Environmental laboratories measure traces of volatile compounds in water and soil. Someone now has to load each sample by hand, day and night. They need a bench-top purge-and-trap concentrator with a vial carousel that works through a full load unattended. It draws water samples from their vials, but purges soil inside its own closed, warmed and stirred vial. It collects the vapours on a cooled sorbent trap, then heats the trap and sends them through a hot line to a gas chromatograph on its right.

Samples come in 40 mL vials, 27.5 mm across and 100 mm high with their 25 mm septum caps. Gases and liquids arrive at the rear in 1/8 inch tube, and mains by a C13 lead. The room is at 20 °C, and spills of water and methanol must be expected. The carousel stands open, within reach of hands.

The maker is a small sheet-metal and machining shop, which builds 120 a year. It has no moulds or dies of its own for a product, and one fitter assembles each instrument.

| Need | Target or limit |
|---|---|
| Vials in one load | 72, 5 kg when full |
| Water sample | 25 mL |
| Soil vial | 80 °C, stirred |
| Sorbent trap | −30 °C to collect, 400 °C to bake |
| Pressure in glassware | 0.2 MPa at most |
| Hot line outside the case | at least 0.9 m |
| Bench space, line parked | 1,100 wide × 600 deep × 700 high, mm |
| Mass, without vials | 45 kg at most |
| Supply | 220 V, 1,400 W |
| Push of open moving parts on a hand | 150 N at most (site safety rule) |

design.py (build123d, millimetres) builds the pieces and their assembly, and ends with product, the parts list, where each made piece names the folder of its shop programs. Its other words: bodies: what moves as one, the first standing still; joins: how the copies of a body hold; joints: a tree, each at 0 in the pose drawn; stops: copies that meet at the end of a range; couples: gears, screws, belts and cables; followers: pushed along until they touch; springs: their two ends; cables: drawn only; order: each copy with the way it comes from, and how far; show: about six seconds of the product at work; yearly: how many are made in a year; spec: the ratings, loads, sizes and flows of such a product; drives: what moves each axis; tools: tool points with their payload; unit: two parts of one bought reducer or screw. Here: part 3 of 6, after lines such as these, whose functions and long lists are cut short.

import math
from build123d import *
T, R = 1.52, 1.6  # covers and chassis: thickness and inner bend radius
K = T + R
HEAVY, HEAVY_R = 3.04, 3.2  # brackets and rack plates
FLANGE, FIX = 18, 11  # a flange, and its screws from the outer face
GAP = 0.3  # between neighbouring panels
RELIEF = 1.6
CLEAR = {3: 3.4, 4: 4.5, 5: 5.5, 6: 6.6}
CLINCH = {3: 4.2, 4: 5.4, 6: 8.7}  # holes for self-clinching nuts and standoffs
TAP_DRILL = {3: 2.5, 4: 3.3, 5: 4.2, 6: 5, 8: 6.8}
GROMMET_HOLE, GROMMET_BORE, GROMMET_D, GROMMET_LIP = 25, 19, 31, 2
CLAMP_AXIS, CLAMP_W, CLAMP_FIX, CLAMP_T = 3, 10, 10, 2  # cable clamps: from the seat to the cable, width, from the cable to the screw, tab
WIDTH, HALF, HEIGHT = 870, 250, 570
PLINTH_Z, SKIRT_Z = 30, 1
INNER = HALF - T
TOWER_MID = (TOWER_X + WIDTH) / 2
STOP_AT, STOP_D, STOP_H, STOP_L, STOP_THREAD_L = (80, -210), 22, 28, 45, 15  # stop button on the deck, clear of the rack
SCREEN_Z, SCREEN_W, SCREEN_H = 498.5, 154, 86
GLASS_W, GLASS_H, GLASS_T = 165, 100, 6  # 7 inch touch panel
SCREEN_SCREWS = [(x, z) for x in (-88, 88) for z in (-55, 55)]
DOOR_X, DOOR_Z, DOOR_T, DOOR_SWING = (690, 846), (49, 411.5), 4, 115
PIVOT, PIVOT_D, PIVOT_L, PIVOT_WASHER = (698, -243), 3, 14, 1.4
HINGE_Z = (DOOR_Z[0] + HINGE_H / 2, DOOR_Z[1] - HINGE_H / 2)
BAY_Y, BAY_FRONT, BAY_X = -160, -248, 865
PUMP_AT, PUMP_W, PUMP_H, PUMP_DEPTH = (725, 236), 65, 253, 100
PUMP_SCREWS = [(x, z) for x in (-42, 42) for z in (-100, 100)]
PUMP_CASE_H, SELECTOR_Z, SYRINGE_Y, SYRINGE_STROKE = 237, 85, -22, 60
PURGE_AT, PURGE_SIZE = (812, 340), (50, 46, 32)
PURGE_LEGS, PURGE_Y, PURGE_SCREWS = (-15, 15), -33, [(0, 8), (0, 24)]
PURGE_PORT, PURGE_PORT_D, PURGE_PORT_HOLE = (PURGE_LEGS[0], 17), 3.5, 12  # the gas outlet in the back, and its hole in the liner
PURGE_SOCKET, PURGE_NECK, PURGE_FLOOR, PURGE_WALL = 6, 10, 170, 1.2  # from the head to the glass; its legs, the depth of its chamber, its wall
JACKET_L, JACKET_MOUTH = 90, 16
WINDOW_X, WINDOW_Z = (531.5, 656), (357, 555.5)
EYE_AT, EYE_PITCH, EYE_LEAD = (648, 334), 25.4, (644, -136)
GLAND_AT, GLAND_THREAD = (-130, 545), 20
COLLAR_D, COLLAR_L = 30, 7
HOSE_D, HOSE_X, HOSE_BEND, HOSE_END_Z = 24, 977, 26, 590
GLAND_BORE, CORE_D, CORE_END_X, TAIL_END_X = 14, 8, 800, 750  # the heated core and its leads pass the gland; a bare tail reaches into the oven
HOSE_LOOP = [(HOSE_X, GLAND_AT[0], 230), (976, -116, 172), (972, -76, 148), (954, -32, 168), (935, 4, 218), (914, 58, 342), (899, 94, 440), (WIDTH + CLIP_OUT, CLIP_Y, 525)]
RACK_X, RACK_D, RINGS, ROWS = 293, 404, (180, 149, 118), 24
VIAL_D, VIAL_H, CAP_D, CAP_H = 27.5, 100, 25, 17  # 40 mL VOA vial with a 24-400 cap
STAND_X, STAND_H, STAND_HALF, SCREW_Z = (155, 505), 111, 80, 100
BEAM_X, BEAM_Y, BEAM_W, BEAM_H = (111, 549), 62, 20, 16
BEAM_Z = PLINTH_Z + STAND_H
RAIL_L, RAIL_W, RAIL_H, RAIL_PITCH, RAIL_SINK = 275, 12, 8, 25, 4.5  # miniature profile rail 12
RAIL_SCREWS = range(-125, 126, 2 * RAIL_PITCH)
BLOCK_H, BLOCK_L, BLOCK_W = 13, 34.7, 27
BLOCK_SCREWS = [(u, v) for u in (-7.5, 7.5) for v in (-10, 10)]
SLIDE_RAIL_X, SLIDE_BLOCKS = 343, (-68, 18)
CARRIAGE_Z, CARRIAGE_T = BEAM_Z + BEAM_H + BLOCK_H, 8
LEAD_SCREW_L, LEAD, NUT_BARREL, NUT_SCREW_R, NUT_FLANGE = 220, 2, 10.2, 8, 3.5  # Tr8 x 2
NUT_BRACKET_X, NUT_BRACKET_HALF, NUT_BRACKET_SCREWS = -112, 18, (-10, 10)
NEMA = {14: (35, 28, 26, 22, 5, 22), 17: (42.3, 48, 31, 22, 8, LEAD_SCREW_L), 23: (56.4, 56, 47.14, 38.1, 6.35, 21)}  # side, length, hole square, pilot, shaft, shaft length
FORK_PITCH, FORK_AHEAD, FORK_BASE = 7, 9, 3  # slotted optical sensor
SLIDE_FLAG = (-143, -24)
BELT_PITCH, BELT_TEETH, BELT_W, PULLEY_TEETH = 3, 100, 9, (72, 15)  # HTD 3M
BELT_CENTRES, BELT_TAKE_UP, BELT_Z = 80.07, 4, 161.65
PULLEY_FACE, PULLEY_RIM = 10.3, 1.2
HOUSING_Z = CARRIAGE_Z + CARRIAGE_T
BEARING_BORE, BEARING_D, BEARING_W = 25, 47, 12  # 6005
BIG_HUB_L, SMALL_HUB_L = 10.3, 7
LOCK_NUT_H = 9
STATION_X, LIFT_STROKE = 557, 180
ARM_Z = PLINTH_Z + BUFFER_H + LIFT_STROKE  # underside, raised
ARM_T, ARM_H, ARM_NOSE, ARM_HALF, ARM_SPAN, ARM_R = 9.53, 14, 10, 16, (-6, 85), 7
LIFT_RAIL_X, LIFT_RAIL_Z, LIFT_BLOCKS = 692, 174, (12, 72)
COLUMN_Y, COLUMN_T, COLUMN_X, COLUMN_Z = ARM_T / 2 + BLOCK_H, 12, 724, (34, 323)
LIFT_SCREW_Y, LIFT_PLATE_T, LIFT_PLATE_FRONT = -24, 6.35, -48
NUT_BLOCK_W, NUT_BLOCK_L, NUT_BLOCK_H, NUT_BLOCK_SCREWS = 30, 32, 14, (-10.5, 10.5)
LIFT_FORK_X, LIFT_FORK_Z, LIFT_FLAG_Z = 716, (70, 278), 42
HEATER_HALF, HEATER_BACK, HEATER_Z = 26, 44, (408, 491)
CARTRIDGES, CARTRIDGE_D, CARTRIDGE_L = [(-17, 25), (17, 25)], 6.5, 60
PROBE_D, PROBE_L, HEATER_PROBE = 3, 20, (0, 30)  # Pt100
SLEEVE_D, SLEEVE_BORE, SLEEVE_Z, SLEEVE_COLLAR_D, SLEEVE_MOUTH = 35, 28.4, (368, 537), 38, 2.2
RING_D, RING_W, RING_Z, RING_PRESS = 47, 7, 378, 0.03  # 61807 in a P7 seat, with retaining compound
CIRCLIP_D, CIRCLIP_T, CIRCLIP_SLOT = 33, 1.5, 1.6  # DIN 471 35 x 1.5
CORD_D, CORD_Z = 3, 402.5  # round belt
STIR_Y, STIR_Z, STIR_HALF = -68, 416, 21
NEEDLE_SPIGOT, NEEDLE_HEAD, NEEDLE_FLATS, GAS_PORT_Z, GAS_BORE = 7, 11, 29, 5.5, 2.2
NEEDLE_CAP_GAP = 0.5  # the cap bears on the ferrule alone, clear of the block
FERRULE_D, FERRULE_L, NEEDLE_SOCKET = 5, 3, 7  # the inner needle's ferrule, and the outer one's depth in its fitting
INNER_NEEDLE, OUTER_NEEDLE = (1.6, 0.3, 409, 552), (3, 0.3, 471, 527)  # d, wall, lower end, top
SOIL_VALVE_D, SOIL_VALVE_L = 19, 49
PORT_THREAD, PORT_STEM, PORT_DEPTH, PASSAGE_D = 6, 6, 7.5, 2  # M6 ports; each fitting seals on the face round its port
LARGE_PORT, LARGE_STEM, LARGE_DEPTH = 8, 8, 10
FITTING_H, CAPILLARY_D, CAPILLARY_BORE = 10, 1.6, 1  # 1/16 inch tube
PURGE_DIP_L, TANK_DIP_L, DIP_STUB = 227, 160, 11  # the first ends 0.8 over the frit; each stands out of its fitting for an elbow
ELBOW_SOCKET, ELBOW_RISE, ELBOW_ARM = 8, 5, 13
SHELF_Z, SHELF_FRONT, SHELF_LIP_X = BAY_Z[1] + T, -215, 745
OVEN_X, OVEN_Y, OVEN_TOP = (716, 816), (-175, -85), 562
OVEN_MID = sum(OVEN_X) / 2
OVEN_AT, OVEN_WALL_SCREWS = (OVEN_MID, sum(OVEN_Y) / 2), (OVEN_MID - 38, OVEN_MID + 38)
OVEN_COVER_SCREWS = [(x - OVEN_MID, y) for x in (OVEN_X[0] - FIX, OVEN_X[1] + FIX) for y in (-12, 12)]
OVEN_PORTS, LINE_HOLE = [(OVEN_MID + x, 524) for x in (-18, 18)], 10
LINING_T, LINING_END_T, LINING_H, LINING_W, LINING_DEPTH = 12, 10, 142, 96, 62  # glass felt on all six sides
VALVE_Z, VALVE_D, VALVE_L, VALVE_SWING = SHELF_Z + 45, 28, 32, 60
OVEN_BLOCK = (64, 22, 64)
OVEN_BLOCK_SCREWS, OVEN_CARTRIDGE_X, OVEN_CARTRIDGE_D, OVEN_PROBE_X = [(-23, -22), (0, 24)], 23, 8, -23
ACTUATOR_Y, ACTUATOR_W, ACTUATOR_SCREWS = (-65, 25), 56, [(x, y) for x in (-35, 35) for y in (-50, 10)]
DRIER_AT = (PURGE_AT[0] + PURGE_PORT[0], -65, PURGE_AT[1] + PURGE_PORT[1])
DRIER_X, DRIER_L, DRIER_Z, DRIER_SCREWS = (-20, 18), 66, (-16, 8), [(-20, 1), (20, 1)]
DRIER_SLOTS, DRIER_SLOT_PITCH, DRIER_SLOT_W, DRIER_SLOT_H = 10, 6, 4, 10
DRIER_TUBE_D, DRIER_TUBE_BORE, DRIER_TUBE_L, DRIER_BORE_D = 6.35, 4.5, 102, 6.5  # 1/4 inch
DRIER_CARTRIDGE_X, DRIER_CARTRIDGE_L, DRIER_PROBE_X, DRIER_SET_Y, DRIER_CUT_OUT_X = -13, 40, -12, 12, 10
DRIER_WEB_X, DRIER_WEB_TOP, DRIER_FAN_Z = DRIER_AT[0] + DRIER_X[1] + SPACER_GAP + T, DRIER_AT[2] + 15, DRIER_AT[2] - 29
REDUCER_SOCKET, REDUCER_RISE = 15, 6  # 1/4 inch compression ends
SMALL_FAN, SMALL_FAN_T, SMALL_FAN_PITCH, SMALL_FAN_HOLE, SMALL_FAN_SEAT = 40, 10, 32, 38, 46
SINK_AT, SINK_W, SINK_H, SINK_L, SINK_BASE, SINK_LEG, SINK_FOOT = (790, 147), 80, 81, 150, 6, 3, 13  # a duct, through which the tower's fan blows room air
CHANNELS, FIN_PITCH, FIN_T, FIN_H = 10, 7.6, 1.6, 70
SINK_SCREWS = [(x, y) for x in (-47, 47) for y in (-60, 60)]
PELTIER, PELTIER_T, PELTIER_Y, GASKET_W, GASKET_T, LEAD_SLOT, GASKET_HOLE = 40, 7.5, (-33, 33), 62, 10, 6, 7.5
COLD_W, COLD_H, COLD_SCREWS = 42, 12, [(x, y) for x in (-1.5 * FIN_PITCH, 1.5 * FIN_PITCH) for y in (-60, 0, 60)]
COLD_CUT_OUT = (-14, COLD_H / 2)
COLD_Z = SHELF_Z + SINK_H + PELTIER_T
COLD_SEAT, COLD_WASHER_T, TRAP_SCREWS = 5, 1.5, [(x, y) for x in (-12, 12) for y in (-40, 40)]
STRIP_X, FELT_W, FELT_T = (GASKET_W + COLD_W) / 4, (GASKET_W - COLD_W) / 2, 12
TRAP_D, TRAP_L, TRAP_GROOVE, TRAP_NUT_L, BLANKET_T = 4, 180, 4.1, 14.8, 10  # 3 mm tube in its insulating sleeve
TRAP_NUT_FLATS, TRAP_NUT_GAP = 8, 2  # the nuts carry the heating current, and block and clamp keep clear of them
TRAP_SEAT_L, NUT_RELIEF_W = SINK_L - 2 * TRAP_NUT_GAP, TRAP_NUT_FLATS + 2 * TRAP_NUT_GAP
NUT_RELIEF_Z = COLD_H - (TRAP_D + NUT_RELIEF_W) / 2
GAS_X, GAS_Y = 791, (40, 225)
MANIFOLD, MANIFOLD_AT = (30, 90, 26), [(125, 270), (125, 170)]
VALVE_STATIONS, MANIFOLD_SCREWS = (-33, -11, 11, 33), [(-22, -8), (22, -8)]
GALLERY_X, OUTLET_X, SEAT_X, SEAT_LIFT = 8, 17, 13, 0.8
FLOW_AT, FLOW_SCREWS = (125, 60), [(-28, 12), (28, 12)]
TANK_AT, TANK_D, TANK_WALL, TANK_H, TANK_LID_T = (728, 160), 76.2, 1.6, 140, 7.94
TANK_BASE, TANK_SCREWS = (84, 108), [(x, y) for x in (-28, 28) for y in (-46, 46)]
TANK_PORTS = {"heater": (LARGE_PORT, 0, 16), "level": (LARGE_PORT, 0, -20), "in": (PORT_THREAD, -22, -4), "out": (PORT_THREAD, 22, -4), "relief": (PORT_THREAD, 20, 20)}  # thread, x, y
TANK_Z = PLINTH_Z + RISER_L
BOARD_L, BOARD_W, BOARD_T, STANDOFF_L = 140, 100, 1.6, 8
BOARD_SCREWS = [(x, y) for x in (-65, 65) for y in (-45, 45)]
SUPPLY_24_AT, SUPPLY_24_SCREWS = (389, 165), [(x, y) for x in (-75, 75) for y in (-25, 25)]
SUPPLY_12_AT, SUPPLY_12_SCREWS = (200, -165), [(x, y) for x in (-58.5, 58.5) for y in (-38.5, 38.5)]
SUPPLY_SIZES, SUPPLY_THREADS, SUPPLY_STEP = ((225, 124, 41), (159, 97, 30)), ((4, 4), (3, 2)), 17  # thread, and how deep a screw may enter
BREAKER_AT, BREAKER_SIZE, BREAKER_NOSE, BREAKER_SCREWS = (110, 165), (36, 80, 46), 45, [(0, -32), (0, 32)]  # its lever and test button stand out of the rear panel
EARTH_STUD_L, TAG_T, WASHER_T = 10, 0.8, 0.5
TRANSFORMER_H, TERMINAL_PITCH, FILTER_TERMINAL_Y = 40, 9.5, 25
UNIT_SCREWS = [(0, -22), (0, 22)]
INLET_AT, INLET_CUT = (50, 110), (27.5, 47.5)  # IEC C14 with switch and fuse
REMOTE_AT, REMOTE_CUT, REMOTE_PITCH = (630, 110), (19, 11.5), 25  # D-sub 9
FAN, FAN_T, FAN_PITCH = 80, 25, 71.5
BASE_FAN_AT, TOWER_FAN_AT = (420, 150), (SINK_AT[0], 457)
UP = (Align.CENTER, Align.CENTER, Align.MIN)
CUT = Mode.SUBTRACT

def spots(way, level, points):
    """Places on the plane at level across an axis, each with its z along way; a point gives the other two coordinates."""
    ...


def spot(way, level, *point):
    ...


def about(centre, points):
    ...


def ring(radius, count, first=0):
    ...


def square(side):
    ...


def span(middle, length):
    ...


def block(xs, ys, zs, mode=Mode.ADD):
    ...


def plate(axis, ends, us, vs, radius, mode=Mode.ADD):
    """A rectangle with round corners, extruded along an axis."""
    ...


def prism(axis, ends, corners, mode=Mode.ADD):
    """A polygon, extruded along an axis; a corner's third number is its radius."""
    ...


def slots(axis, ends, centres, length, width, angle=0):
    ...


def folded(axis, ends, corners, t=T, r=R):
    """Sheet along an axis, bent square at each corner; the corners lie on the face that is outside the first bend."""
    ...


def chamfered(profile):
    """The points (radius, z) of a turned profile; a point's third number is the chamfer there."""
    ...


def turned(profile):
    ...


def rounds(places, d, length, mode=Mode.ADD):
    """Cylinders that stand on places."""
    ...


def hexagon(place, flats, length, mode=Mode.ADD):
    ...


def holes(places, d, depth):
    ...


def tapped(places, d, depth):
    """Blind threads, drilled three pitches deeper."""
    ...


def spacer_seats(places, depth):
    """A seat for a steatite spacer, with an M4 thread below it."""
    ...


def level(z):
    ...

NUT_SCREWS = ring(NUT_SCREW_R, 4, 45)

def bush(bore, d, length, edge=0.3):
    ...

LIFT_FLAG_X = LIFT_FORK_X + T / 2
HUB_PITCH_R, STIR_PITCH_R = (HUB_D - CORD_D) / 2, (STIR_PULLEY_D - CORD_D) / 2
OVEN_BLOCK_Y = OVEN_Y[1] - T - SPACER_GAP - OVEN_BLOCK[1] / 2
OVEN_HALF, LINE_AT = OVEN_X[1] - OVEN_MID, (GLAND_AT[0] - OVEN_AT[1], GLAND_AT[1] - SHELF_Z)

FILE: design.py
def make_oven_side_lining():
    """The right one of two, about the middle of the oven."""
    side = OVEN_HALF - T
    with BuildPart() as lining:
        plate("X", (side - LINING_T, side), span(0, LINING_DEPTH), (0, LINING_H), 1)
        holes([spot("+X", side, *LINE_AT)], CORE_D + 0.5, LINING_T)
    return lining.part


def make_oven_end_lining():
    """Half of the floor or of the roof."""
    with BuildPart() as lining:
        plate("Z", (0, LINING_END_T), (GAP / 2, LINING_W / 2 - LINING_T), span(0, LINING_DEPTH), 1)
    return lining.part


def make_oven_cover():
    """The right one of two, about the middle of the oven."""
    side, top = OVEN_HALF, OVEN_TOP - SHELF_Z
    with BuildPart() as cover:
        folded("Y", span(0, OVEN_Y[1] - OVEN_Y[0]), [(GAP / 2, top), (side, top), (side, T), (side + FLANGE, T)])
        holes([spot("+X", side, *LINE_AT)], LINE_HOLE, T)
        holes(spots("+Z", T, OVEN_COVER_SCREWS[2:]), CLEAR[4], T)
    return cover.part


def make_oven_block():
    wide, thick, high = OVEN_BLOCK
    with BuildPart() as heater:
        plate("Y", span(0, thick), span(0, wide), span(0, high), 2)
        holes([spot("+Y", thick / 2, 0, 0)], VALVE_D + 0.2, thick)
        spacer_seats(spots("+Y", thick / 2, OVEN_BLOCK_SCREWS), 9)
        holes([spot("+Z", high / 2, OVEN_CARTRIDGE_X, 0)], OVEN_CARTRIDGE_D + 0.1, CARTRIDGE_L)
        holes([spot("+Z", high / 2, OVEN_PROBE_X, 0)], PROBE_D + 0.1, PROBE_L)
        holes([spot("-Y", -thick / 2, OVEN_CARTRIDGE_X, 0)], 4, thick / 2)
        tapped([spot("-Y", -thick / 2, OVEN_PROBE_X, 0)], 4, 6)
    return heater.part


DRIER_SLOT_Y = [DRIER_SLOT_PITCH * (k - (DRIER_SLOTS - 1) / 2) for k in range(DRIER_SLOTS)]
DRIER_PROBE = spot("-Y", -DRIER_L / 2, DRIER_PROBE_X, 0)


def make_water_trap_block():
    """The trap's tube lies on the y axis; the fins hang over the fan."""
    low, top = DRIER_Z
    with BuildPart() as heater:
        plate("Z", DRIER_Z, DRIER_X, span(0, DRIER_L), 1)
        for y in DRIER_SLOT_Y:
            block(DRIER_X, span(y, DRIER_SLOT_W), (low, low + DRIER_SLOT_H), CUT)
        holes([spot("+Y", DRIER_L / 2, 0, 0)], DRIER_BORE_D, DRIER_L)
        holes([spot("+Y", DRIER_L / 2, DRIER_CARTRIDGE_X, 0)], CARTRIDGE_D + 0.1, DRIER_CARTRIDGE_L)
        holes([DRIER_PROBE], PROBE_D + 0.1, PROBE_L)
        spacer_seats(spots("+X", DRIER_X[1], DRIER_SCREWS), 8.5)
        holes(spots("+Z", top, [(0, DRIER_SET_Y), (DRIER_CARTRIDGE_X, DRIER_SET_Y)]), 4, top)
        tapped([spot("+Z", top, DRIER_CUT_OUT_X, 0)], 4, 6)
    return heater.part


DRIER_FIX = spots("+X", DRIER_WEB_X, about(DRIER_AT[1:], DRIER_SCREWS))
DRIER_FAN_FIX = spots("+Z", DRIER_FAN_Z + T, about(DRIER_AT[:2], square(SMALL_FAN_PITCH)))


def make_water_trap_bracket():
    """The purge head's screws hold it on the back of the bay liner."""
    (x, y, _), back = DRIER_AT, BAY_Y + T
    with BuildPart() as bracket:
        folded("Z", (DRIER_FAN_Z + K + RELIEF, DRIER_WEB_TOP), [(x + PURGE_PORT_HOLE / 2 + 1, back), (DRIER_WEB_X, back), (DRIER_WEB_X, y + DRIER_L / 2)])
        folded("Y", span(y, SMALL_FAN_SEAT), [(x - SMALL_FAN_SEAT / 2, DRIER_FAN_Z), (DRIER_WEB_X, DRIER_FAN_Z), (DRIER_WEB_X, DRIER_WEB_TOP)])
        holes(spots("+Y", back + T, about(PURGE_AT, PURGE_SCREWS)) + DRIER_FIX, CLEAR[4], T)
        holes([Pos(x, y, DRIER_FAN_Z + T)], SMALL_FAN_HOLE, T)
        holes(DRIER_FAN_FIX, CLEAR[3], T)
    return bracket.part


def sink_section():
    """The outline, which stands clear of the shelf between its feet, and the air channels."""
    half, root = SINK_W / 2, SINK_H - SINK_BASE
    side = [(half, SINK_H), (half, SINK_LEG), (half + SINK_FOOT, SINK_LEG), (half + SINK_FOOT, 0), (half - SINK_LEG, 0), (half - SINK_LEG, SINK_LEG)]
    walls = [span(FIN_PITCH * (k - (CHANNELS - 1) / 2), FIN_PITCH - FIN_T) for k in range(CHANNELS)]
    return side + [(-x, z) for x, z in side[::-1]], [[(a, root), (a, root - FIN_H), (b, root - FIN_H), (b, root)] for a, b in walls]


def make_heat_sink():
    outline, channels = sink_section()
    with BuildPart() as sink:
        prism("Y", span(0, SINK_L), outline)
        for channel in channels:
            prism("Y", span(0, SINK_L), channel, CUT)
        holes(spots("+Z", SINK_LEG, SINK_SCREWS), CLEAR[4], SINK_LEG)
        holes(spots("+Z", SINK_H, COLD_SCREWS), 4, SINK_BASE)
    return sink.part


NUT_RELIEFS = [span(y, NUT_RELIEF_W) for y in span(0, TRAP_SEAT_L + NUT_RELIEF_W)]


def make_cold_block():
    with BuildPart() as cold:
        plate("Z", (0, COLD_H), span(0, COLD_W), span(0, SINK_L), 2)
        block(span(0, TRAP_GROOVE), span(0, SINK_L), (COLD_H - TRAP_D, COLD_H), CUT)
        for ends in NUT_RELIEFS:
            plate("Z", (NUT_RELIEF_Z, COLD_H), span(0, NUT_RELIEF_W), ends, TRAP_NUT_GAP, CUT)
        holes(spots("+Z", COLD_H, COLD_SCREWS), CLEAR[4], COLD_H)
        holes(spots("+Z", COLD_H, COLD_SCREWS), 9, COLD_H - COLD_SEAT)
        tapped(spots("+Z", COLD_H, TRAP_SCREWS), 3, 6)
        tapped([spot("-Y", -SINK_L / 2, *COLD_CUT_OUT)], 4, 6)
    return cold.part


def make_trap_clamp():
    with BuildPart() as clamp:
        plate("Z", (0, T), span(0, COLD_W), span(0, TRAP_SEAT_L), 2)
        holes(spots("+Z", T, TRAP_SCREWS), CLEAR[3], T)
    return clamp.part


def make_cooler_gasket():
    """Locates the modules, whose own edges are sealed, and lags them; the cold block squeezes it by a quarter."""
    with BuildPart() as gasket:
        plate("Z", (0, GASKET_T), span(0, GASKET_W), span(0, SINK_L), 2)
        for y in PELTIER_Y:
            block(span(0, PELTIER), span(y, PELTIER), (0, GASKET_T), CUT)
            block((-GASKET_W, 0), span(y, LEAD_SLOT), (0, GASKET_T), CUT)
        holes(spots("+Z", GASKET_T, COLD_SCREWS), GASKET_HOLE, GASKET_T)
    return gasket.part


def make_cold_blanket():
    with BuildPart() as blanket:
        plate("Z", (0, BLANKET_T), span(0, GASKET_W), span(0, SINK_L), 2)
        holes(spots("+Z", BLANKET_T, TRAP_SCREWS), 8, BLANKET_T)
    return blanket.part


def make_cold_strip():
    with BuildPart() as strip:
        plate("Z", (0, FELT_T), span(0, FELT_W), span(0, SINK_L), 1)
    return strip.part


# ---------------------------------------------------------------- gas and liquid
MANIFOLD_PORTS = {
    "supply": spot("+Y", MANIFOLD[1] / 2, GALLERY_X, 0), "trap": spot("-Y", -MANIFOLD[1] / 2, OUTLET_X, 0),
    "gauge": spot("-Z", -MANIFOLD[2] / 2, GALLERY_X, 0), "vent": spot("-Z", -MANIFOLD[2] / 2, GALLERY_X, VALVE_STATIONS[0])}
MANIFOLD_SEATS = spots("+X", MANIFOLD[0], [(y, 0) for y in VALVE_STATIONS])
MANIFOLD_OUTLETS = {k: spot("+Z", MANIFOLD[2] / 2, OUTLET_X, VALVE_STATIONS[k]) for k in (0, 2, 3)}


def make_manifold():
    """For gas only; its back lies on x = 0. The first valve opens the trap port to the vent, and the second to the supply.

    The other two open the supply to the outlet above each."""
    deep, long, high = MANIFOLD
    supply, trap, gauge, vent = MANIFOLD_PORTS.values()
    with BuildPart() as manifold:
        plate("X", (0, deep), span(0, long), span(0, high), 1)
        holes([supply], TAP_DRILL[PORT_THREAD], long / 2 - VALVE_STATIONS[1] + PASSAGE_D)
        holes([trap], TAP_DRILL[PORT_THREAD], long / 2 + VALVE_STATIONS[1])
        holes([gauge, *MANIFOLD_OUTLETS.values()], TAP_DRILL[PORT_THREAD], high / 2)
        holes([vent], TAP_DRILL[PORT_THREAD], high / 2 + PASSAGE_D)
        holes([*MANIFOLD_PORTS.values(), *MANIFOLD_OUTLETS.values()], PORT_THREAD, PORT_DEPTH)
        holes(MANIFOLD_SEATS, LARGE_PORT, LARGE_DEPTH)
        holes(MANIFOLD_SEATS, TAP_DRILL[LARGE_PORT], deep - SEAT_X)
        holes(MANIFOLD_SEATS, PASSAGE_D + 1, deep - GALLERY_X)
        tapped(spots("-X", 0, MANIFOLD_SCREWS), 4, 10)
    return manifold.part


def make_tank_shell():
    with BuildPart() as shell:
        Cylinder(TANK_D / 2, TANK_H, align=UP)
        holes(level(TANK_H), TANK_D - 2 * TANK_WALL, TANK_H)
    return shell.part


def make_tank_base():
    with BuildPart() as base:
        plate("Z", (0, T), span(0, TANK_BASE[0]), span(0, TANK_BASE[1]), 6)
        holes(spots("+Z", T, TANK_SCREWS), CLEAR[4], T)
    return base.part


def make_tank_lid():
    with BuildPart() as lid:
        Cylinder(TANK_D / 2, TANK_LID_T, align=UP)
        for thread, x, y in TANK_PORTS.values():
            holes([Pos(x, y, TANK_LID_T)], thread, TANK_LID_T)
    return lid.part


def make_board():
    with BuildPart() as board:
        block(span(0, BOARD_L), span(0, BOARD_W), (0, BOARD_T))
        holes(spots("+Z", BOARD_T, BOARD_SCREWS), 3.2, BOARD_T)
    return board.part


# ---------------------------------------------------------------- bought parts, to their catalogue sizes
def make_ring(bore, d, length):
    with BuildPart() as part:
        rounds(level(0), d, length)
        holes(level(length), bore, length)
    return part.part


def make_race(bore, d, width, edge):
    with BuildPart() as race:
        turned(bush(bore, d, width, edge))
    return race.part


def make_rod(d, length, edge=0.3):
    with BuildPart() as part:
        turned([(0, 0), (d / 2, 0, edge), (d / 2, length, edge), (0, length)])
    return part.part


def make_socket_screw(d, length):
    head = {3: 5.5, 4: 7, 5: 8.5}[d]
    with BuildPart() as screw:
        turned([(0, -length), (d / 2, -length, 0.12 * d), (d / 2, 0), (head / 2, 0), (head / 2, d, 0.1 * d), (0, d)])
        hexagon(Pos(0, 0, 0.45 * d), {3: 2.5, 4: 3, 5: 4}[d], d, CUT)
    return screw.part


def make_button_screw(d, length):
    head, high = 1.9 * d, 0.55 * d
    with BuildPart() as screw:
        turned([(0, -length), (d / 2, -length, 0.12 * d), (d / 2, 0), (head / 2, 0), (head / 2, 0.15 * high), (0.45 * head, 0.4 * high), (0.2 * head, high), (0, high)])
        hexagon(Pos(0, 0, 0.4 * high), {3: 2, 4: 2.5}[d], d, CUT)
    return screw.part


def make_set_screw(d, length):
    with BuildPart() as screw:
        turned([(0, -length), (d / 2, -length, 0.12 * d), (d / 2, 0), (0, 0)])
        hexagon(Pos(0, 0, -0.4 * length), d / 2, length, CUT)
    return screw.part


def make_nut(d, flats, high):
    with BuildPart() as nut:
        hexagon(Location(), flats, high)
        holes(level(high), d, high)
    return nut.part


def make_locking_nut():
    with BuildPart() as nut:
        add(make_nut(4, 7, 3.2))
        with Locations((0, 0, 3.2)):
            add(make_ring(4, 6.6, 1.8))
    return nut.part


def make_pillar(length):
    with BuildPart() as pillar:
        hexagon(Location(), 7, length)
        rounds(level(-8), 4, 8)
        holes(level(length), 4, 10)
    return pillar.part


def make_cable_clamp():
    """The cable runs along y, and the screw stands on +x."""
    with BuildPart() as clamp:
        rounds([spot("+Y", -CLAMP_W / 2, 0, CLAMP_AXIS)], 2 * CLAMP_AXIS, CLAMP_W)
        block((-1, CLAMP_FIX + CLAMP_W / 2), span(0, CLAMP_W), (0, CLAMP_T))
        holes([spot("+Y", CLAMP_W / 2, 0, CLAMP_AXIS)], 4, CLAMP_W)
        holes([Pos(CLAMP_FIX, 0, CLAMP_T)], 4.3, CLAMP_T)
    return clamp.part


def make_clinch_nut(d):
    body, high = {3: (6.3, 1.5), 4: (7.9, 2), 6: (11, 4)}[d]
    with BuildPart() as nut:
        turned([(d / 2, -0.9), (CLINCH[d] / 2, -0.9), (CLINCH[d] / 2, 0), (body / 2, 0), (body / 2, high), (d / 2, high)])
    return nut.part


def make_studded(d, length, stud, stud_length):
    """A round body on z = 0 with a threaded stud below it."""
    with BuildPart() as part:
        turned([(0, -stud_length), (stud / 2, -stud_length, 0.4), (stud / 2, 0), (d / 2, 0), (d / 2, length, 1), (0, length)])
    return part.part


def make_fitting(stem, stem_length, flats, high, nose, nose_length, bore):
    with BuildPart() as fitting:
        rounds(level(-stem_length), stem, stem_length)
        hexagon(Location(), flats, high)
        rounds(level(high), nose, nose_length)
        if bore:
            holes(level(high + nose_length), bore, stem_length + high + nose_length)
    return fitting.part


def tube_end(place, length):
    """An arm of a fitting, with the nut and socket for a 1/16 inch tube."""
    rounds([place], 6, length - ELBOW_SOCKET + 1)
    hexagon(place * Pos(0, 0, length - ELBOW_SOCKET + 1), 8, ELBOW_SOCKET - 1)
    holes([place * Pos(0, 0, length)], CAPILLARY_D, ELBOW_SOCKET)


ELBOW_ARMS = [spot("-Z", ELBOW_RISE, 0, 0), spot("+X", 0, 0, ELBOW_RISE)]
REDUCER_ARMS = [spot("+Z", REDUCER_RISE, 0, 0), spot("+Y", 0, 0, REDUCER_RISE), spot("-Y", 0, 0, REDUCER_RISE)]


def make_elbow():
    """The tube that comes from below stops at z = 0."""
    with BuildPart() as elbow:
        block(span(0, 7), span(0, 7), span(ELBOW_RISE, 7))
        for arm in ELBOW_ARMS:
            tube_end(arm, ELBOW_ARM)
        rounds(ELBOW_ARMS, CAPILLARY_BORE, ELBOW_ARM, CUT)
    return elbow.part


def make_reducer(arms):
    """The water trap's tube comes from below and stops at z = 0."""
    with BuildPart() as reducer:
        hexagon(Pos(0, 0, -REDUCER_SOCKET), 14.3, 12.7)
        rounds(level(-REDUCER_SOCKET), 10, REDUCER_SOCKET + REDUCER_RISE + 4)
        for arm in REDUCER_ARMS[:arms]:
            tube_end(arm, ELBOW_ARM)
        holes(level(0), DRIER_TUBE_D, REDUCER_SOCKET)
        rounds(level(0) + REDUCER_ARMS[:arms], CAPILLARY_BORE, ELBOW_ARM, CUT)
    return reducer.part


def make_needle_fitting():
    with BuildPart() as fitting:
        add(make_fitting(PORT_THREAD, PORT_STEM, 8, FITTING_H - 3, 6, 3, GAS_BORE))
        holes(level(FITTING_H), OUTER_NEEDLE[0], NEEDLE_SOCKET)
    return fitting.part

def make_soil_valve():
    """Drawn open."""
    with BuildPart() as valve:
        add(make_fitting(PORT_THREAD, PORT_STEM, 8, 5, SOIL_VALVE_D, SOIL_VALVE_L - 13, 0))
        tube_end(Pos(0, 0, SOIL_VALVE_L - ELBOW_ARM), ELBOW_ARM)
        holes(level(SOIL_VALVE_L), CAPILLARY_BORE, SOIL_VALVE_L + PORT_STEM)
    return valve.part


def make_grommet(hole, clear, d):
    bore, neck, rim, lip = clear / 2, hole / 2, d / 2, GROMMET_LIP
    with BuildPart() as grommet:
        turned([(bore, lip, 0.6), (rim, lip, 0.8), (rim, 0), (neck, 0), (neck, -T), (rim, -T), (rim, -T - lip, 0.8), (bore, -T - lip, 0.6)])
    return grommet.part


def motor_slice(nema, top, tall):
    side, _, pitch, *_ = NEMA[nema]
    prism("Z", (top - tall, top), chamfered([(side / 2 * u, side / 2 * v, 4) for u, v in ((1, 1), (-1, 1), (-1, -1), (1, -1))]))
    if nema == 23 and top < 0:
        for x, y in square(pitch + 10):
            block(span(x, 19.6), span(y, 19.6), (top - tall, top), CUT)


MOTOR_CAPS = {14: (7, 8), 17: (8, 9), 23: (5, 14)}


def make_motor_caps(nema):
    side, length, pitch, pilot, shaft, _ = NEMA[nema]
    front, rear = MOTOR_CAPS[nema]
    with BuildPart() as caps:
        motor_slice(nema, 0, front)
        if nema == 23:
            block(span(0, side - 2), span(0, side - 2), (-front, 0))
        rounds(level(0), pilot, 1.6)
        holes(level(1.6), shaft + 0.2, front + 0.6)
        holes(spots("+Z", 0, square(pitch)), *{14: (3, 4), 17: (3, 4.5), 23: (5.1, 5)}[nema])
        motor_slice(nema, rear - length, rear)
        block((-8, 8), (-side / 2 - 5, -side / 2), (1 - length, 7 - length))  # socket of the keyed plug
    return caps.part


def make_motor_stator(nema):
    with BuildPart() as stator:
        motor_slice(nema, -MOTOR_CAPS[nema][0], NEMA[nema][1] - sum(MOTOR_CAPS[nema]))
    return stator.part


def make_motor_shaft(nema):
    *_, d, length = NEMA[nema]
    low = 1.2 - MOTOR_CAPS[nema][0]
    with BuildPart() as shaft:
        turned([(0, low), (d / 2, low), (d / 2, length, 0.4), (0, length)])
        if nema != 17:
            block((-d, d), (d / 2 - 0.5, d), (length - {14: 19, 23: 15}[nema], length), CUT)
    return shaft.part


def make_lead_nut():
    with BuildPart() as nut:
        rounds(level(-10), NUT_BARREL, 15)
        rounds(level(0), 22, NUT_FLANGE)
        holes(level(5), NEMA[17][4] + 0.1, 15)
        holes(spots("+Z", NUT_FLANGE, NUT_SCREWS), 3.5, NUT_FLANGE)
    return nut.part


def rail_section(play):
    w, n, h = RAIL_W / 2 + play, RAIL_W / 2 - 1 + play, RAIL_H
    side = [(w, -play), (w, 0.45 * h), (n, 0.58 * h), (n, 0.68 * h), (w, 0.8 * h), (w, h + play)]
    return side + [(-y, z) for y, z in side[::-1]]


def make_rail():
    places = spots("+Z", RAIL_H, [(x, 0) for x in range(RAIL_SCREWS[0], RAIL_SCREWS[-1] + 1, RAIL_PITCH)])
    with BuildPart() as rail:
        prism("X", span(0, RAIL_L), rail_section(0))
        holes(places, 3.5, RAIL_H)
        holes(places, 6, RAIL_SINK)
    return rail.part


def make_rail_block():
    with BuildPart() as runner:
        block(span(0, 21.7), span(0, BLOCK_W), (3, BLOCK_H))
        block(span(0, BLOCK_L), span(0, BLOCK_W - 0.8), (3, BLOCK_H - 0.5))
        prism("X", span(0, BLOCK_L), rail_section(0.05), CUT)
        holes(spots("+Z", BLOCK_H, BLOCK_SCREWS), 3, 3.5)
    return runner.part


def make_fork_sensor():
    """The flag passes along x."""
    with BuildPart() as sensor:
        block((-5, FORK_AHEAD + 3.5), span(0, 13.6), (0, FORK_BASE))
        block(span(FORK_AHEAD, 7), span(0, 13.6), (0, 15.5))
        block(span(FORK_AHEAD, 7), span(0, 5), (6.5, 15.5), CUT)
        block((-12, -5), span(0, 12), (0, 5))
        holes(spots("+Z", FORK_BASE, [(0, y) for y in span(0, FORK_PITCH)]), 3.5, FORK_BASE)
    return sensor.part


def make_reflective_sensor():
    with BuildPart() as sensor:
        plate("Y", (-11, 0), (-17, 3), span(0, 31), 1.5)
        holes(spots("+Y", 0, [(0, z) for z in span(0, EYE_PITCH)]), 3, 11)
    return sensor.part


BELT_RADII = [n * BELT_PITCH / (2 * math.pi) for n in PULLEY_TEETH]
BELT_LEAN = math.asin((BELT_RADII[0] - BELT_RADII[1]) / BELT_CENTRES)
BELT_RUN = BELT_CENTRES * math.cos(BELT_LEAN)
BELT_LAND, BELT_BACK = 0.38, 0.8


def belt_point(s, h):
    """The point s along the belt from where it leaves the large pulley, and h outside its pitch line."""
    (r1, r2), a = BELT_RADII, BELT_LEAN
    wrap = r2 * (math.pi - 2 * a)
    if s < BELT_RUN:
        return (r1 + h) * math.sin(a) + s * math.cos(a), (r1 + h) * math.cos(a) - s * math.sin(a)
    if s < BELT_RUN + wrap:
        t = math.pi / 2 - a - (s - BELT_RUN) / r2
        return BELT_CENTRES + (r2 + h) * math.cos(t), (r2 + h) * math.sin(t)
    s -= BELT_RUN + wrap
    if s < BELT_RUN:
        return BELT_CENTRES + (r2 + h) * math.sin(a) - s * math.cos(a), -(r2 + h) * math.cos(a) - s * math.sin(a)
    t = a - math.pi / 2 - (s - BELT_RUN) / r1
    return (r1 + h) * math.cos(t), (r1 + h) * math.sin(t)


def belt_outline(r1, r2, centres):
    a = math.asin((r1 - r2) / centres)
    p, q = (r1 * math.sin(a), r1 * math.cos(a)), (centres + r2 * math.sin(a), r2 * math.cos(a))
    with BuildLine() as loop:
        Line(p, q)
        ThreePointArc(q, (centres + r2, 0), (q[0], -q[1]))
        Line((q[0], -q[1]), (p[0], -p[1]))
        ThreePointArc((p[0], -p[1]), (-r1, 0), p)
    return loop.wire()


def make_timing_belt():
    tooth = ((-1, 0), (-0.55, 1.1), (0.55, 1.1), (1, 0))
    with BuildPart() as belt:
        with BuildSketch() as band:
            make_face(belt_outline(*[r + BELT_BACK for r in BELT_RADII], BELT_CENTRES))
            Polygon(*[belt_point((k + 0.5) * BELT_PITCH + u, -BELT_LAND - h) for k in range(BELT_TEETH) for u, h in tooth][::-1], align=None, mode=CUT)
        extrude(amount=BELT_W / 2, both=True)
    return belt.part


def make_pulley(which, bore, hub, hub_ends, screw, screw_z):
    """The middle of its teeth lies on z = 0, and its set screw on +x."""
    teeth, tip = PULLEY_TEETH[which], BELT_RADII[which] - BELT_LAND
    along = [BELT_TEETH - 0.5, math.ceil(BELT_RUN / BELT_PITCH) + 0.5][which]
    x, y = belt_point(along * BELT_PITCH, 0)
    first = math.degrees(math.atan2(y, x - which * BELT_CENTRES)) + 180
    with BuildPart() as pulley:
        with BuildSketch(Plane.XY.offset(-PULLEY_FACE / 2)):
            Circle(tip)
            with PolarLocations(tip, teeth, first):
                Polygon((0.3, 1.15), (-1.28, 0.65), (-1.28, -0.65), (0.3, -1.15), align=None, mode=CUT)
        extrude(amount=PULLEY_FACE)
        rounds(level(PULLEY_FACE / 2) + level(-PULLEY_FACE / 2 - PULLEY_RIM), 2 * tip + 3.5, PULLEY_RIM)
        rounds(level(hub_ends[0]), hub, hub_ends[1] - hub_ends[0])
        holes(level(30), bore, 60)
        holes([spot("+X", hub / 2, 0, screw_z)], screw, hub / 2)
    return pulley.part


PULLEY_HALF = PULLEY_FACE / 2 + PULLEY_RIM
BIG_SET_Z, SMALL_SET_Z = -PULLEY_HALF - BIG_HUB_L / 2, PULLEY_HALF + 2.2


def make_round_belt():
    with BuildPart() as belt:
        path = belt_outline(HUB_PITCH_R, STIR_PITCH_R, -STIR_Y)
        with BuildSketch(Plane(path @ 0, z_dir=path % 0)):
            Circle(CORD_D / 2 - 0.02)
        sweep(path=path)
    return belt.part


def make_lock_nut():
    with BuildPart() as nut:
        turned([(BEARING_BORE / 2, 0, 0.5), (19, 0, 0.5), (19, LOCK_NUT_H - 1.7), (16, LOCK_NUT_H), (BEARING_BORE / 2, LOCK_NUT_H, 0.5)])
        with PolarLocations(19, 4):
            Box(4, 5, 2 * LOCK_NUT_H, mode=CUT)
    return nut.part


def make_circlip():
    with BuildPart() as clip:
        rounds(level(0), CIRCLIP_D + 6.4, CIRCLIP_T)
        holes(level(CIRCLIP_T), CIRCLIP_D, CIRCLIP_T)
        block((0, SLEEVE_D), (-2.5, 2.5), (0, CIRCLIP_T), CUT)
    return clip.part


def make_vial():
    body, neck, top = VIAL_D / 2, 11, VIAL_H - 3
    with BuildPart() as vial:
        turned([(0, 0), (body, 0, 1), (body, top - 21), (neck, top - 16), (neck, top), (neck - 2, top), (neck - 2, top - 17), (body - 1.3, top - 22), (body - 1.3, 1.6), (0, 1.6)])
    return vial.part


def make_vial_cap(pierced):
    centre = pierced * (OUTER_NEEDLE[0] / 2 + 0.05)
    with BuildPart() as cap:
        turned([(11, 0), (CAP_D / 2, 0), (CAP_D / 2, CAP_H, 0.8), (7, CAP_H), (7, CAP_H - 0.8), (centre, CAP_H - 0.8), (centre, CAP_H - 3), (11, CAP_H - 3)])
    return cap.part


PLUNGER_Z = (-38, -28)


def make_pump_case():
    with BuildPart() as case:
        block(span(0, PUMP_W), (0, PUMP_DEPTH), span(0, PUMP_CASE_H))
        plate("Y", (-HEAVY, 0), span(0, 98), span(0, PUMP_H), 3)
        holes(spots("-Y", -HEAVY, PUMP_SCREWS), CLEAR[4], HEAVY)
        block(span(0, 12.2), (-HEAVY, 25.1), (PLUNGER_Z[0] - SYRINGE_STROKE, PLUNGER_Z[1]), CUT)
        holes([spot("-Y", -HEAVY, 0, SELECTOR_Z)], 14.1, 13.1)
        block(span(0, 24), (PUMP_DEPTH, PUMP_DEPTH + 6), (-90, -80))
    return case.part


def make_selector_body():
    with BuildPart() as body:
        rounds([spot("-Y", -HEAVY, 0, SELECTOR_Z)], 38, 36)
        for k in range(6):
            hexagon(Pos(0, SYRINGE_Y, SELECTOR_Z) * Rot(0, 60 * k, 0) * Pos(0, 0, 18), 8, 9)
        holes([spot("+Y", -HEAVY, 0, SELECTOR_Z)], 14.1, 30)
    return body.part


def make_selector_rotor():
    with BuildPart() as rotor:
        rounds([spot("-Y", 10, 0, SELECTOR_Z)], 14, 43)
        holes([spot("-Z", SELECTOR_Z - 7, 0, SYRINGE_Y)], 1.5, 7)
    return rotor.part


def make_syringe_barrel():
    with BuildPart() as barrel:
        turned([(11.5, -24), (14.5, -24), (14.5, 54), (6, SELECTOR_Z - 27), (1, SELECTOR_Z - 27), (1, 50), (11.5, 50)])
    return barrel.part


def make_plunger():
    with BuildPart() as plunger:
        block(span(0, 12), (SYRINGE_Y - 8, 25), PLUNGER_Z)
        rounds([Pos(0, SYRINGE_Y, PLUNGER_Z[1])], 8, 70)
        rounds([Pos(0, SYRINGE_Y, 40)], 22.9, 9.8)
    return plunger.part


VALVE_Y = OVEN_BLOCK_Y + OVEN_BLOCK[1] / 2 - 1.5
VALVE_PORTS = ring(9.5, 6)


def make_valve_actuator():
    floor = SHELF_Z - VALVE_Z
    with BuildPart() as actuator:
        plate("Y", ACTUATOR_Y, span(0, ACTUATOR_W), (floor, 30), 3)
        block(span(0, ACTUATOR_W + 28), ACTUATOR_Y, (floor, floor + HEAVY))
        holes(spots("+Z", floor + HEAVY, ACTUATOR_SCREWS), CLEAR[4], HEAVY)
        rounds([spot("-Y", ACTUATOR_Y[0], 0, 0)], 16, ACTUATOR_Y[0] - VALVE_Y)
        holes([spot("-Y", VALVE_Y, 0, 0)], 6.1, ACTUATOR_Y[0] - VALVE_Y + 15)
    return actuator.part


def make_valve_body():
    with BuildPart() as body:
        rounds([spot("-Y", VALVE_Y, 0, 0)], VALVE_D, VALVE_L)
        for place in spots("-Y", VALVE_Y - VALVE_L, VALVE_PORTS):
            hexagon(place, 6.35, 8)
        holes([spot("+Y", VALVE_Y, 0, 0)], 12.1, 20)
    return body.part


def make_valve_rotor():
    with BuildPart() as rotor:
        rounds([spot("+Y", VALVE_Y - 19.95, 0, 0)], 12, 19.9)
        rounds([spot("+Y", VALVE_Y - 1, 0, 0)], 6, ACTUATOR_Y[0] - VALVE_Y + 15)
        holes(spots("-Y", VALVE_Y - 19.95, ring(3.5, 3)), 2, 0.5)
    return rotor.part


def purge_glass(wall, mode):
    left, right = PURGE_LEGS
    with BuildLine() as path:
        Line((left, 0, 0), (left, 0, -180))
        ThreePointArc((left, 0, -180), (0, 0, -180 - right), (right, 0, -180))
        Line((right, 0, -180), (right, 0, 0))
    with BuildSketch() as bore:
        with Locations((left, 0)):
            Circle(PURGE_NECK / 2 - wall)
    sweep(bore.sketch, path.wire(), mode=mode)
    rounds([Pos(left, 0, wall - PURGE_FLOOR)], 18 - 2 * wall, 130, mode)
    with Locations((left, 0, -38)):
        Sphere(12.5 - wall, mode=mode)


def make_purge_tube():
    with BuildPart() as glass:
        purge_glass(0, Mode.ADD)
        purge_glass(PURGE_WALL, CUT)
    return glass.part


def make_purge_heater():
    with BuildPart() as jacket:
        add(make_ring(18, 24, JACKET_L))
        block((0, 12), span(0, JACKET_MOUTH), (0, JACKET_L), CUT)
    return jacket.part


def make_purge_socket():
    with BuildPart() as socket:
        add(make_fitting(LARGE_PORT, LARGE_STEM, 17, 5, 15, 10, 3))
        holes(level(15), PURGE_NECK + 0.2, 15 - PURGE_SOCKET)
    return socket.part


def make_purge_ferrule():
    with BuildPart() as ferrule:
        turned([(PURGE_NECK / 2, 15), (6.5, 15), (6.5, 20), (PURGE_NECK / 2, 20)])
    return ferrule.part


def make_purge_nut():
    with BuildPart() as nut:
        hexagon(Pos(0, 0, 8), 19, 15)
        for d, top in ((15, 15), (13, 20), (PURGE_NECK + 0.3, 23)):
            holes(level(top), d, top)
    return nut.part


def make_regulator():
    with BuildPart() as regulator:
        turned([(0, -45), (17, -45, 2), (17, 0), (GLAND_THREAD / 2, 0), (GLAND_THREAD / 2, 9), (4, 9), (4, 12), (8.5, 12), (8.5, 34, 2), (0, 34)])
    return regulator.part


GLAND_L, GLAND_SOCKET = 35, 15
JACKET_END_X = WIDTH + COLLAR_L + GLAND_L - GLAND_SOCKET


def make_gland():
    with BuildPart() as gland:
        rounds(level(-14), GLAND_THREAD, 14)
        rounds(level(0), 27, GLAND_L)
        hexagon(Pos(0, 0, 14) * Rot(0, 0, 30), 32, 18)
        holes(level(GLAND_L), HOSE_D, GLAND_SOCKET)
        holes(level(GLAND_L), GLAND_BORE, 2 * GLAND_L)
    return gland.part


def make_transfer_line():
    (y, z), start = GLAND_AT, JACKET_END_X
    with BuildPart() as hose:
        with BuildLine() as path:
            FilletPolyline((start, y, z), (HOSE_X, y, z), HOSE_LOOP[0], radius=HOSE_BEND)
            Spline(*HOSE_LOOP, tangents=((0, 0, -1), (0, 0, 1)), tangent_scalars=(1, 1))
            Line(HOSE_LOOP[-1], (*HOSE_LOOP[-1][:2], HOSE_END_Z))
        with BuildSketch(Plane((start, y, z), z_dir=(1, 0, 0))):
            Circle(HOSE_D / 2)
        sweep(path=path.wire())
        rounds([spot("-X", start, y, z)], CORE_D, start - CORE_END_X)
        rounds([spot("-X", start, y, z)], CAPILLARY_D, start - TAIL_END_X)
    return hose.part


def make_screen():
    with BuildPart() as screen:
        block(span(0, GLASS_W), span(0, GLASS_H), (-T, GLASS_T - 0.1))
        plate("Z", (-T - BOARD_T, -T), span(0, 184), span(0, 118), 3)
        block((-50, 50), (-35, 35), (-10, -T - BOARD_T))
        holes(spots("+Z", -T, SCREEN_SCREWS), CLEAR[3], BOARD_T)
    return screen.part


def make_supply(length, wide, high, screws, thread, depth):
    end = length / 2
    with BuildPart() as supply:
        block((-end, end), span(0, wide), (0, high))
        block((end - SUPPLY_STEP, end), span(0, wide), (high - 20, high), CUT)
        slots("Z", (high - 1, high), [(x, 0) for x in range(-40, 31, 10)], wide - 30, 4, 90)
        holes(spots("-Z", 0, screws), thread, depth + 1)
    return supply.part


def make_terminal_strip(count):
    with BuildPart() as strip:
        block((-7, 6), span(0, TERMINAL_PITCH * count), (0, 10))
        rounds(spots("+Z", 10, [(0, TERMINAL_PITCH * (k - (count - 1) / 2)) for k in range(count)]), 6, 2)
    return strip.part


def make_filter_terminals():
    with BuildPart() as terminals:
        block((-16, 16), (-5, 5), (0, 3))
    return terminals.part


def make_transformer():
    with BuildPart() as transformer:
        turned([(2.5, 0), (46, 0, 6), (46, TRANSFORMER_H, 6), (18, TRANSFORMER_H, 4), (18, 32), (0, 32), (0, 14), (2.5, 14)])
    return transformer.part


def make_mains_filter():
    with BuildPart() as unit:
        block(span(0, 45), span(0, 64), (0, 16))
        block(span(0, 45), span(0, 34), (0, 30))
        holes(spots("-Z", 0, UNIT_SCREWS), 4, 8)
    return unit.part


def make_breaker():
    """Its shoulders lie on z = 0, against the panel."""
    wide, long, deep = BREAKER_SIZE
    with BuildPart() as breaker:
        block(span(0, wide), span(0, long), (-deep, 0))
        plate("Z", (0, 5), span(0, wide), span(0, BREAKER_NOSE), 1)
        block((-14, 14), (-2, 6), (5, 15))  # lever
        rounds([Pos(8, -13, 5)], 7, 2)  # test button
        holes(spots("+Z", 0, BREAKER_SCREWS), 4, 8)
    return breaker.part


EARTH_TABS, EARTH_TAB_R, EARTH_TAB_H = (-90, 0, 180), 9, 10


def make_earth_tag():
    with BuildPart() as tag:
        for turn in EARTH_TABS:
            with Locations(Rot(0, 0, turn)):
                Box(EARTH_TAB_R, 6.3, TAG_T, align=(Align.MIN, Align.CENTER, Align.MIN))
                with Locations((EARTH_TAB_R, 0, 0)):
                    Box(TAG_T, 6.3, EARTH_TAB_H, align=UP)
        rounds(level(0), 9, TAG_T)
        holes(level(TAG_T), 4.3, TAG_T)
    return tag.part


def make_inlet():
    wide, high = INLET_CUT[0] - 0.2, INLET_CUT[1] - 0.2
    with BuildPart() as inlet:
        plate("Z", (0, 3), span(0, 31), span(0, 51.5), 2)
        plate("Z", (-26, 0), span(0, wide), span(0, high), 1.5)
        prism("Y", (-8, 8), [(-wide / 2, -8), (wide / 2, -8), (wide / 2 + 0.5, -T), (-wide / 2 - 0.5, -T)])
        plate("Z", (-13, 3), span(0, 24), span(-13.5, 16.5), 3, CUT)
        block((-10, 10), (8, 21), (3, 6))
        block((-10, 10), (-3, 4), (3, 3.6))
        for x, y in ((-7, -15.5), (7, -15.5), (0, -11.5)):
            block(span(x, 2), span(y, 4), (-13, 0))
    return inlet.part


def make_remote_socket():
    with BuildPart() as socket:
        plate("Z", (-4, 0), span(0, 31), span(0, 12.6), 1)
        plate("Z", (-12, 6), span(0, 17), span(0, 8.4), 2.5)
        holes(spots("+Z", 0, [(x, 0) for x in span(0, REMOTE_PITCH)]), 3, 4)
    return socket.part


def make_stop_button():
    """Its collar lies on z = 0, and its contact's terminals are at the lower end."""
    with BuildPart() as button:
        turned([(0, -STOP_L), (9.5, -STOP_L, 0.5), (9.5, -STOP_THREAD_L), (STOP_D / 2, -STOP_THREAD_L, 0.5), (STOP_D / 2, 0),
                (15, 0), (15, 12), (20, 12), (20, STOP_H, 3), (0, STOP_H)])
    return button.part


def make_fan(side, thick, pitch, screw):
    with BuildPart() as fan:
        plate("Z", (0, thick), span(0, side), span(0, side), side / 20)
        holes(level(thick), 0.95 * side, thick)
        rounds(level(0), 0.44 * side, thick - 1)
        with PolarLocations(0, 2, 45, 180):
            Box(side, side / 20, thick / 8, align=UP)
        with PolarLocations(0.32 * side, 7):
            with Locations((0, 0, 0.56 * thick)):
                Box(0.26 * side, 0.24 * side, 1.2, rotation=(40, 0, 0))
        holes(spots("-Z", 0, square(pitch)), screw, thick)
    return fan.part


def make_flow_controller():
    with BuildPart() as controller:
        block((0, 25), (-38, 38), (-4, 22))
        plate("X", (0, 25), (-38, 14), (22, 78), 2)
        rounds([Pos(12.5, 26, 22)], 20, 34)
        for way, y in (("-Y", -38), ("+Y", 38)):
            hexagon(spot(way, y, 12.5, 4), 11, 14)
        holes(spots("-X", 0, FLOW_SCREWS), 4, 10)
    return controller.part


def make_solenoid():
    tip = SEAT_X + SEAT_LIFT - MANIFOLD[0]
    with BuildPart() as valve:
        turned([(0, tip), (2.5, tip), (2.5, -LARGE_STEM), (LARGE_PORT / 2, -LARGE_STEM), (LARGE_PORT / 2, 0), (10, 0), (10, 30, 1), (4, 30), (4, 34), (0, 34)])
    return valve.part


def make_immersed(nose, probe, length):
    with BuildPart() as part:
        add(make_fitting(LARGE_PORT, LARGE_STEM, 14, 7, nose, 10, 0))
        rounds(level(-length), probe, length - LARGE_STEM)
    return part.part


def make_peltier():
    with BuildPart() as module:
        block(span(0, PELTIER), span(0, PELTIER), (0, PELTIER_T))
    return module.part


def make_trap():
    with BuildPart() as trap:
        rounds(level(-TRAP_L / 2), TRAP_D, TRAP_L)
        for z in (-TRAP_L / 2, TRAP_L / 2 - TRAP_NUT_L):
            hexagon(Pos(0, 0, z), TRAP_NUT_FLATS, TRAP_NUT_L)
        holes(level(TRAP_L / 2), 2.8, TRAP_L)
    return trap.part


# ---------------------------------------------------------------- where the units stand
FLIP = Rot(180, 0, 0)
AT_RACK = Pos(RACK_X, 0, 0)
AT_CARRIAGE = Pos(RACK_X, 0, CARRIAGE_Z)
AT_HOUSING = Pos(RACK_X, 0, HOUSING_Z)
AT_STANDS = [Pos(STAND_X[0], 0, PLINTH_Z), Pos(STAND_X[1], 0, PLINTH_Z) * Rot(0, 0, 180)]
AT_BEAMS = [Pos(SLIDE_RAIL_X, y, BEAM_Z) for y in (-BEAM_Y, BEAM_Y)]
AT_SLIDE_RAILS = [beam * Pos(0, 0, BEAM_H) for beam in AT_BEAMS]
AT_LIFT_RAIL = spot("-Y", COLUMN_Y, LIFT_RAIL_X, LIFT_RAIL_Z) * Rot(0, 0, 90)
AT_SLIDE_MOTOR = spot("+X", STAND_X[0] - HEAVY, 0, SCREW_Z)
AT_SLIDE_NUT = spot("+X", RACK_X + NUT_BRACKET_X, 0, SCREW_Z)
AT_CAROUSEL_MOTOR = spot("-Z", HOUSING_Z, RACK_X - BELT_CENTRES, 0) * Rot(0, 0, -90)
AT_ARM = Pos(STATION_X, 0, ARM_Z)
AT_LIFT_PLATE = Pos(LIFT_RAIL_X, LIFT_SCREW_Y, COLUMN_Z[1])
AT_LIFT_MOTOR = spot("-Z", COLUMN_Z[1] + LIFT_PLATE_T, LIFT_RAIL_X, LIFT_SCREW_Y) * Rot(0, 0, 90)
AT_LIFT_NUT = Pos(LIFT_RAIL_X, LIFT_SCREW_Y, ARM_Z + LIFT_BLOCKS[1] + NUT_BLOCK_H / 2)
AT_STIR_MOTOR = spot("-Z", STIR_Z, STATION_X, STIR_Y) * Rot(0, 0, 90)
AT_HEATER = Pos(STATION_X, 0, HEATER_Z[0])
AT_NEEDLE_BLOCK = Pos(STATION_X, 0, SLEEVE_Z[1])
AT_NEEDLE_CAP = AT_NEEDLE_BLOCK * Pos(0, 0, NEEDLE_HEAD + NEEDLE_CAP_GAP)
AT_HUB = Pos(STATION_X, 0, RING_Z)
AT_PUMP = Pos(PUMP_AT[0], BAY_Y, PUMP_AT[1])
AT_PURGE = Pos(PURGE_AT[0], BAY_Y, PURGE_AT[1])
AT_GLASS = AT_PURGE * Pos(0, PURGE_Y, -PURGE_SOCKET)
AT_VALVE = Pos(OVEN_MID, 0, VALVE_Z)
AT_OVEN_BLOCK = Pos(OVEN_MID, OVEN_BLOCK_Y, VALVE_Z)
AT_OVEN_HALVES = [Pos(*OVEN_AT, SHELF_Z) * Rot(0, 0, turn) for turn in (0, 180)]
AT_DRIER = Pos(*DRIER_AT)
AT_CROSS, AT_REDUCER = [AT_DRIER * spot(way, side * DRIER_TUBE_L / 2, 0, 0) for way, side in (("-Y", -1), ("+Y", 1))]
AT_DRIER_FAN = spot("-Z", DRIER_FAN_Z, *DRIER_AT[:2])
AT_COLD = Pos(*SINK_AT, COLD_Z)
AT_FANS = spot("-Y", INNER, *BASE_FAN_AT), spot("+Y", INNER - FAN_T, *TOWER_FAN_AT)  # the base's fan blows out, the tower's in
AT_MANIFOLDS = [Pos(GAS_X, *at) for at in MANIFOLD_AT]
AT_TANK_TOP = Pos(*TANK_AT, TANK_Z + T + TANK_H + TANK_LID_T)
AT_ELBOWS = [  # on the purge tube's and the tank's dip tubes, and on the transfer line's tail
    AT_PURGE * Pos(PURGE_LEGS[0], PURGE_Y, PURGE_SIZE[2] + FITTING_H + DIP_STUB) * Rot(0, 0, 180),
    AT_TANK_TOP * Pos(*TANK_PORTS["in"][1:], FITTING_H + DIP_STUB) * Rot(0, 0, 90),
    Plane((TAIL_END_X, *GLAND_AT), x_dir=(0, 0, -1), z_dir=(-1, 0, 0)).location,
]
AT_BREAKER = spot("+Y", INNER, *BREAKER_AT)
AT_BEZEL = spot("-Y", -HALF, TOWER_MID, SCREEN_Z)
AT_HINGES = [spot("-Y", DOOR_T - HALF, PIVOT[0], z) for z in HINGE_Z]
AT_WINDOW = (sum(WINDOW_X) / 2, sum(WINDOW_Z) / 2)
AT_FLAGS = [AT_CARRIAGE * Pos(*SLIDE_FLAG), Plane((LIFT_FLAG_X, -ARM_T / 2 - T, ARM_Z + LIFT_FLAG_Z), x_dir=(0, 0, 1), z_dir=(0, -1, 0)).location * Rot(0, 0, 180)]
AT_SUPPLIES = [Pos(*SUPPLY_24_AT, PLINTH_Z) * Rot(0, 0, 180), Pos(*SUPPLY_12_AT, PLINTH_Z)]
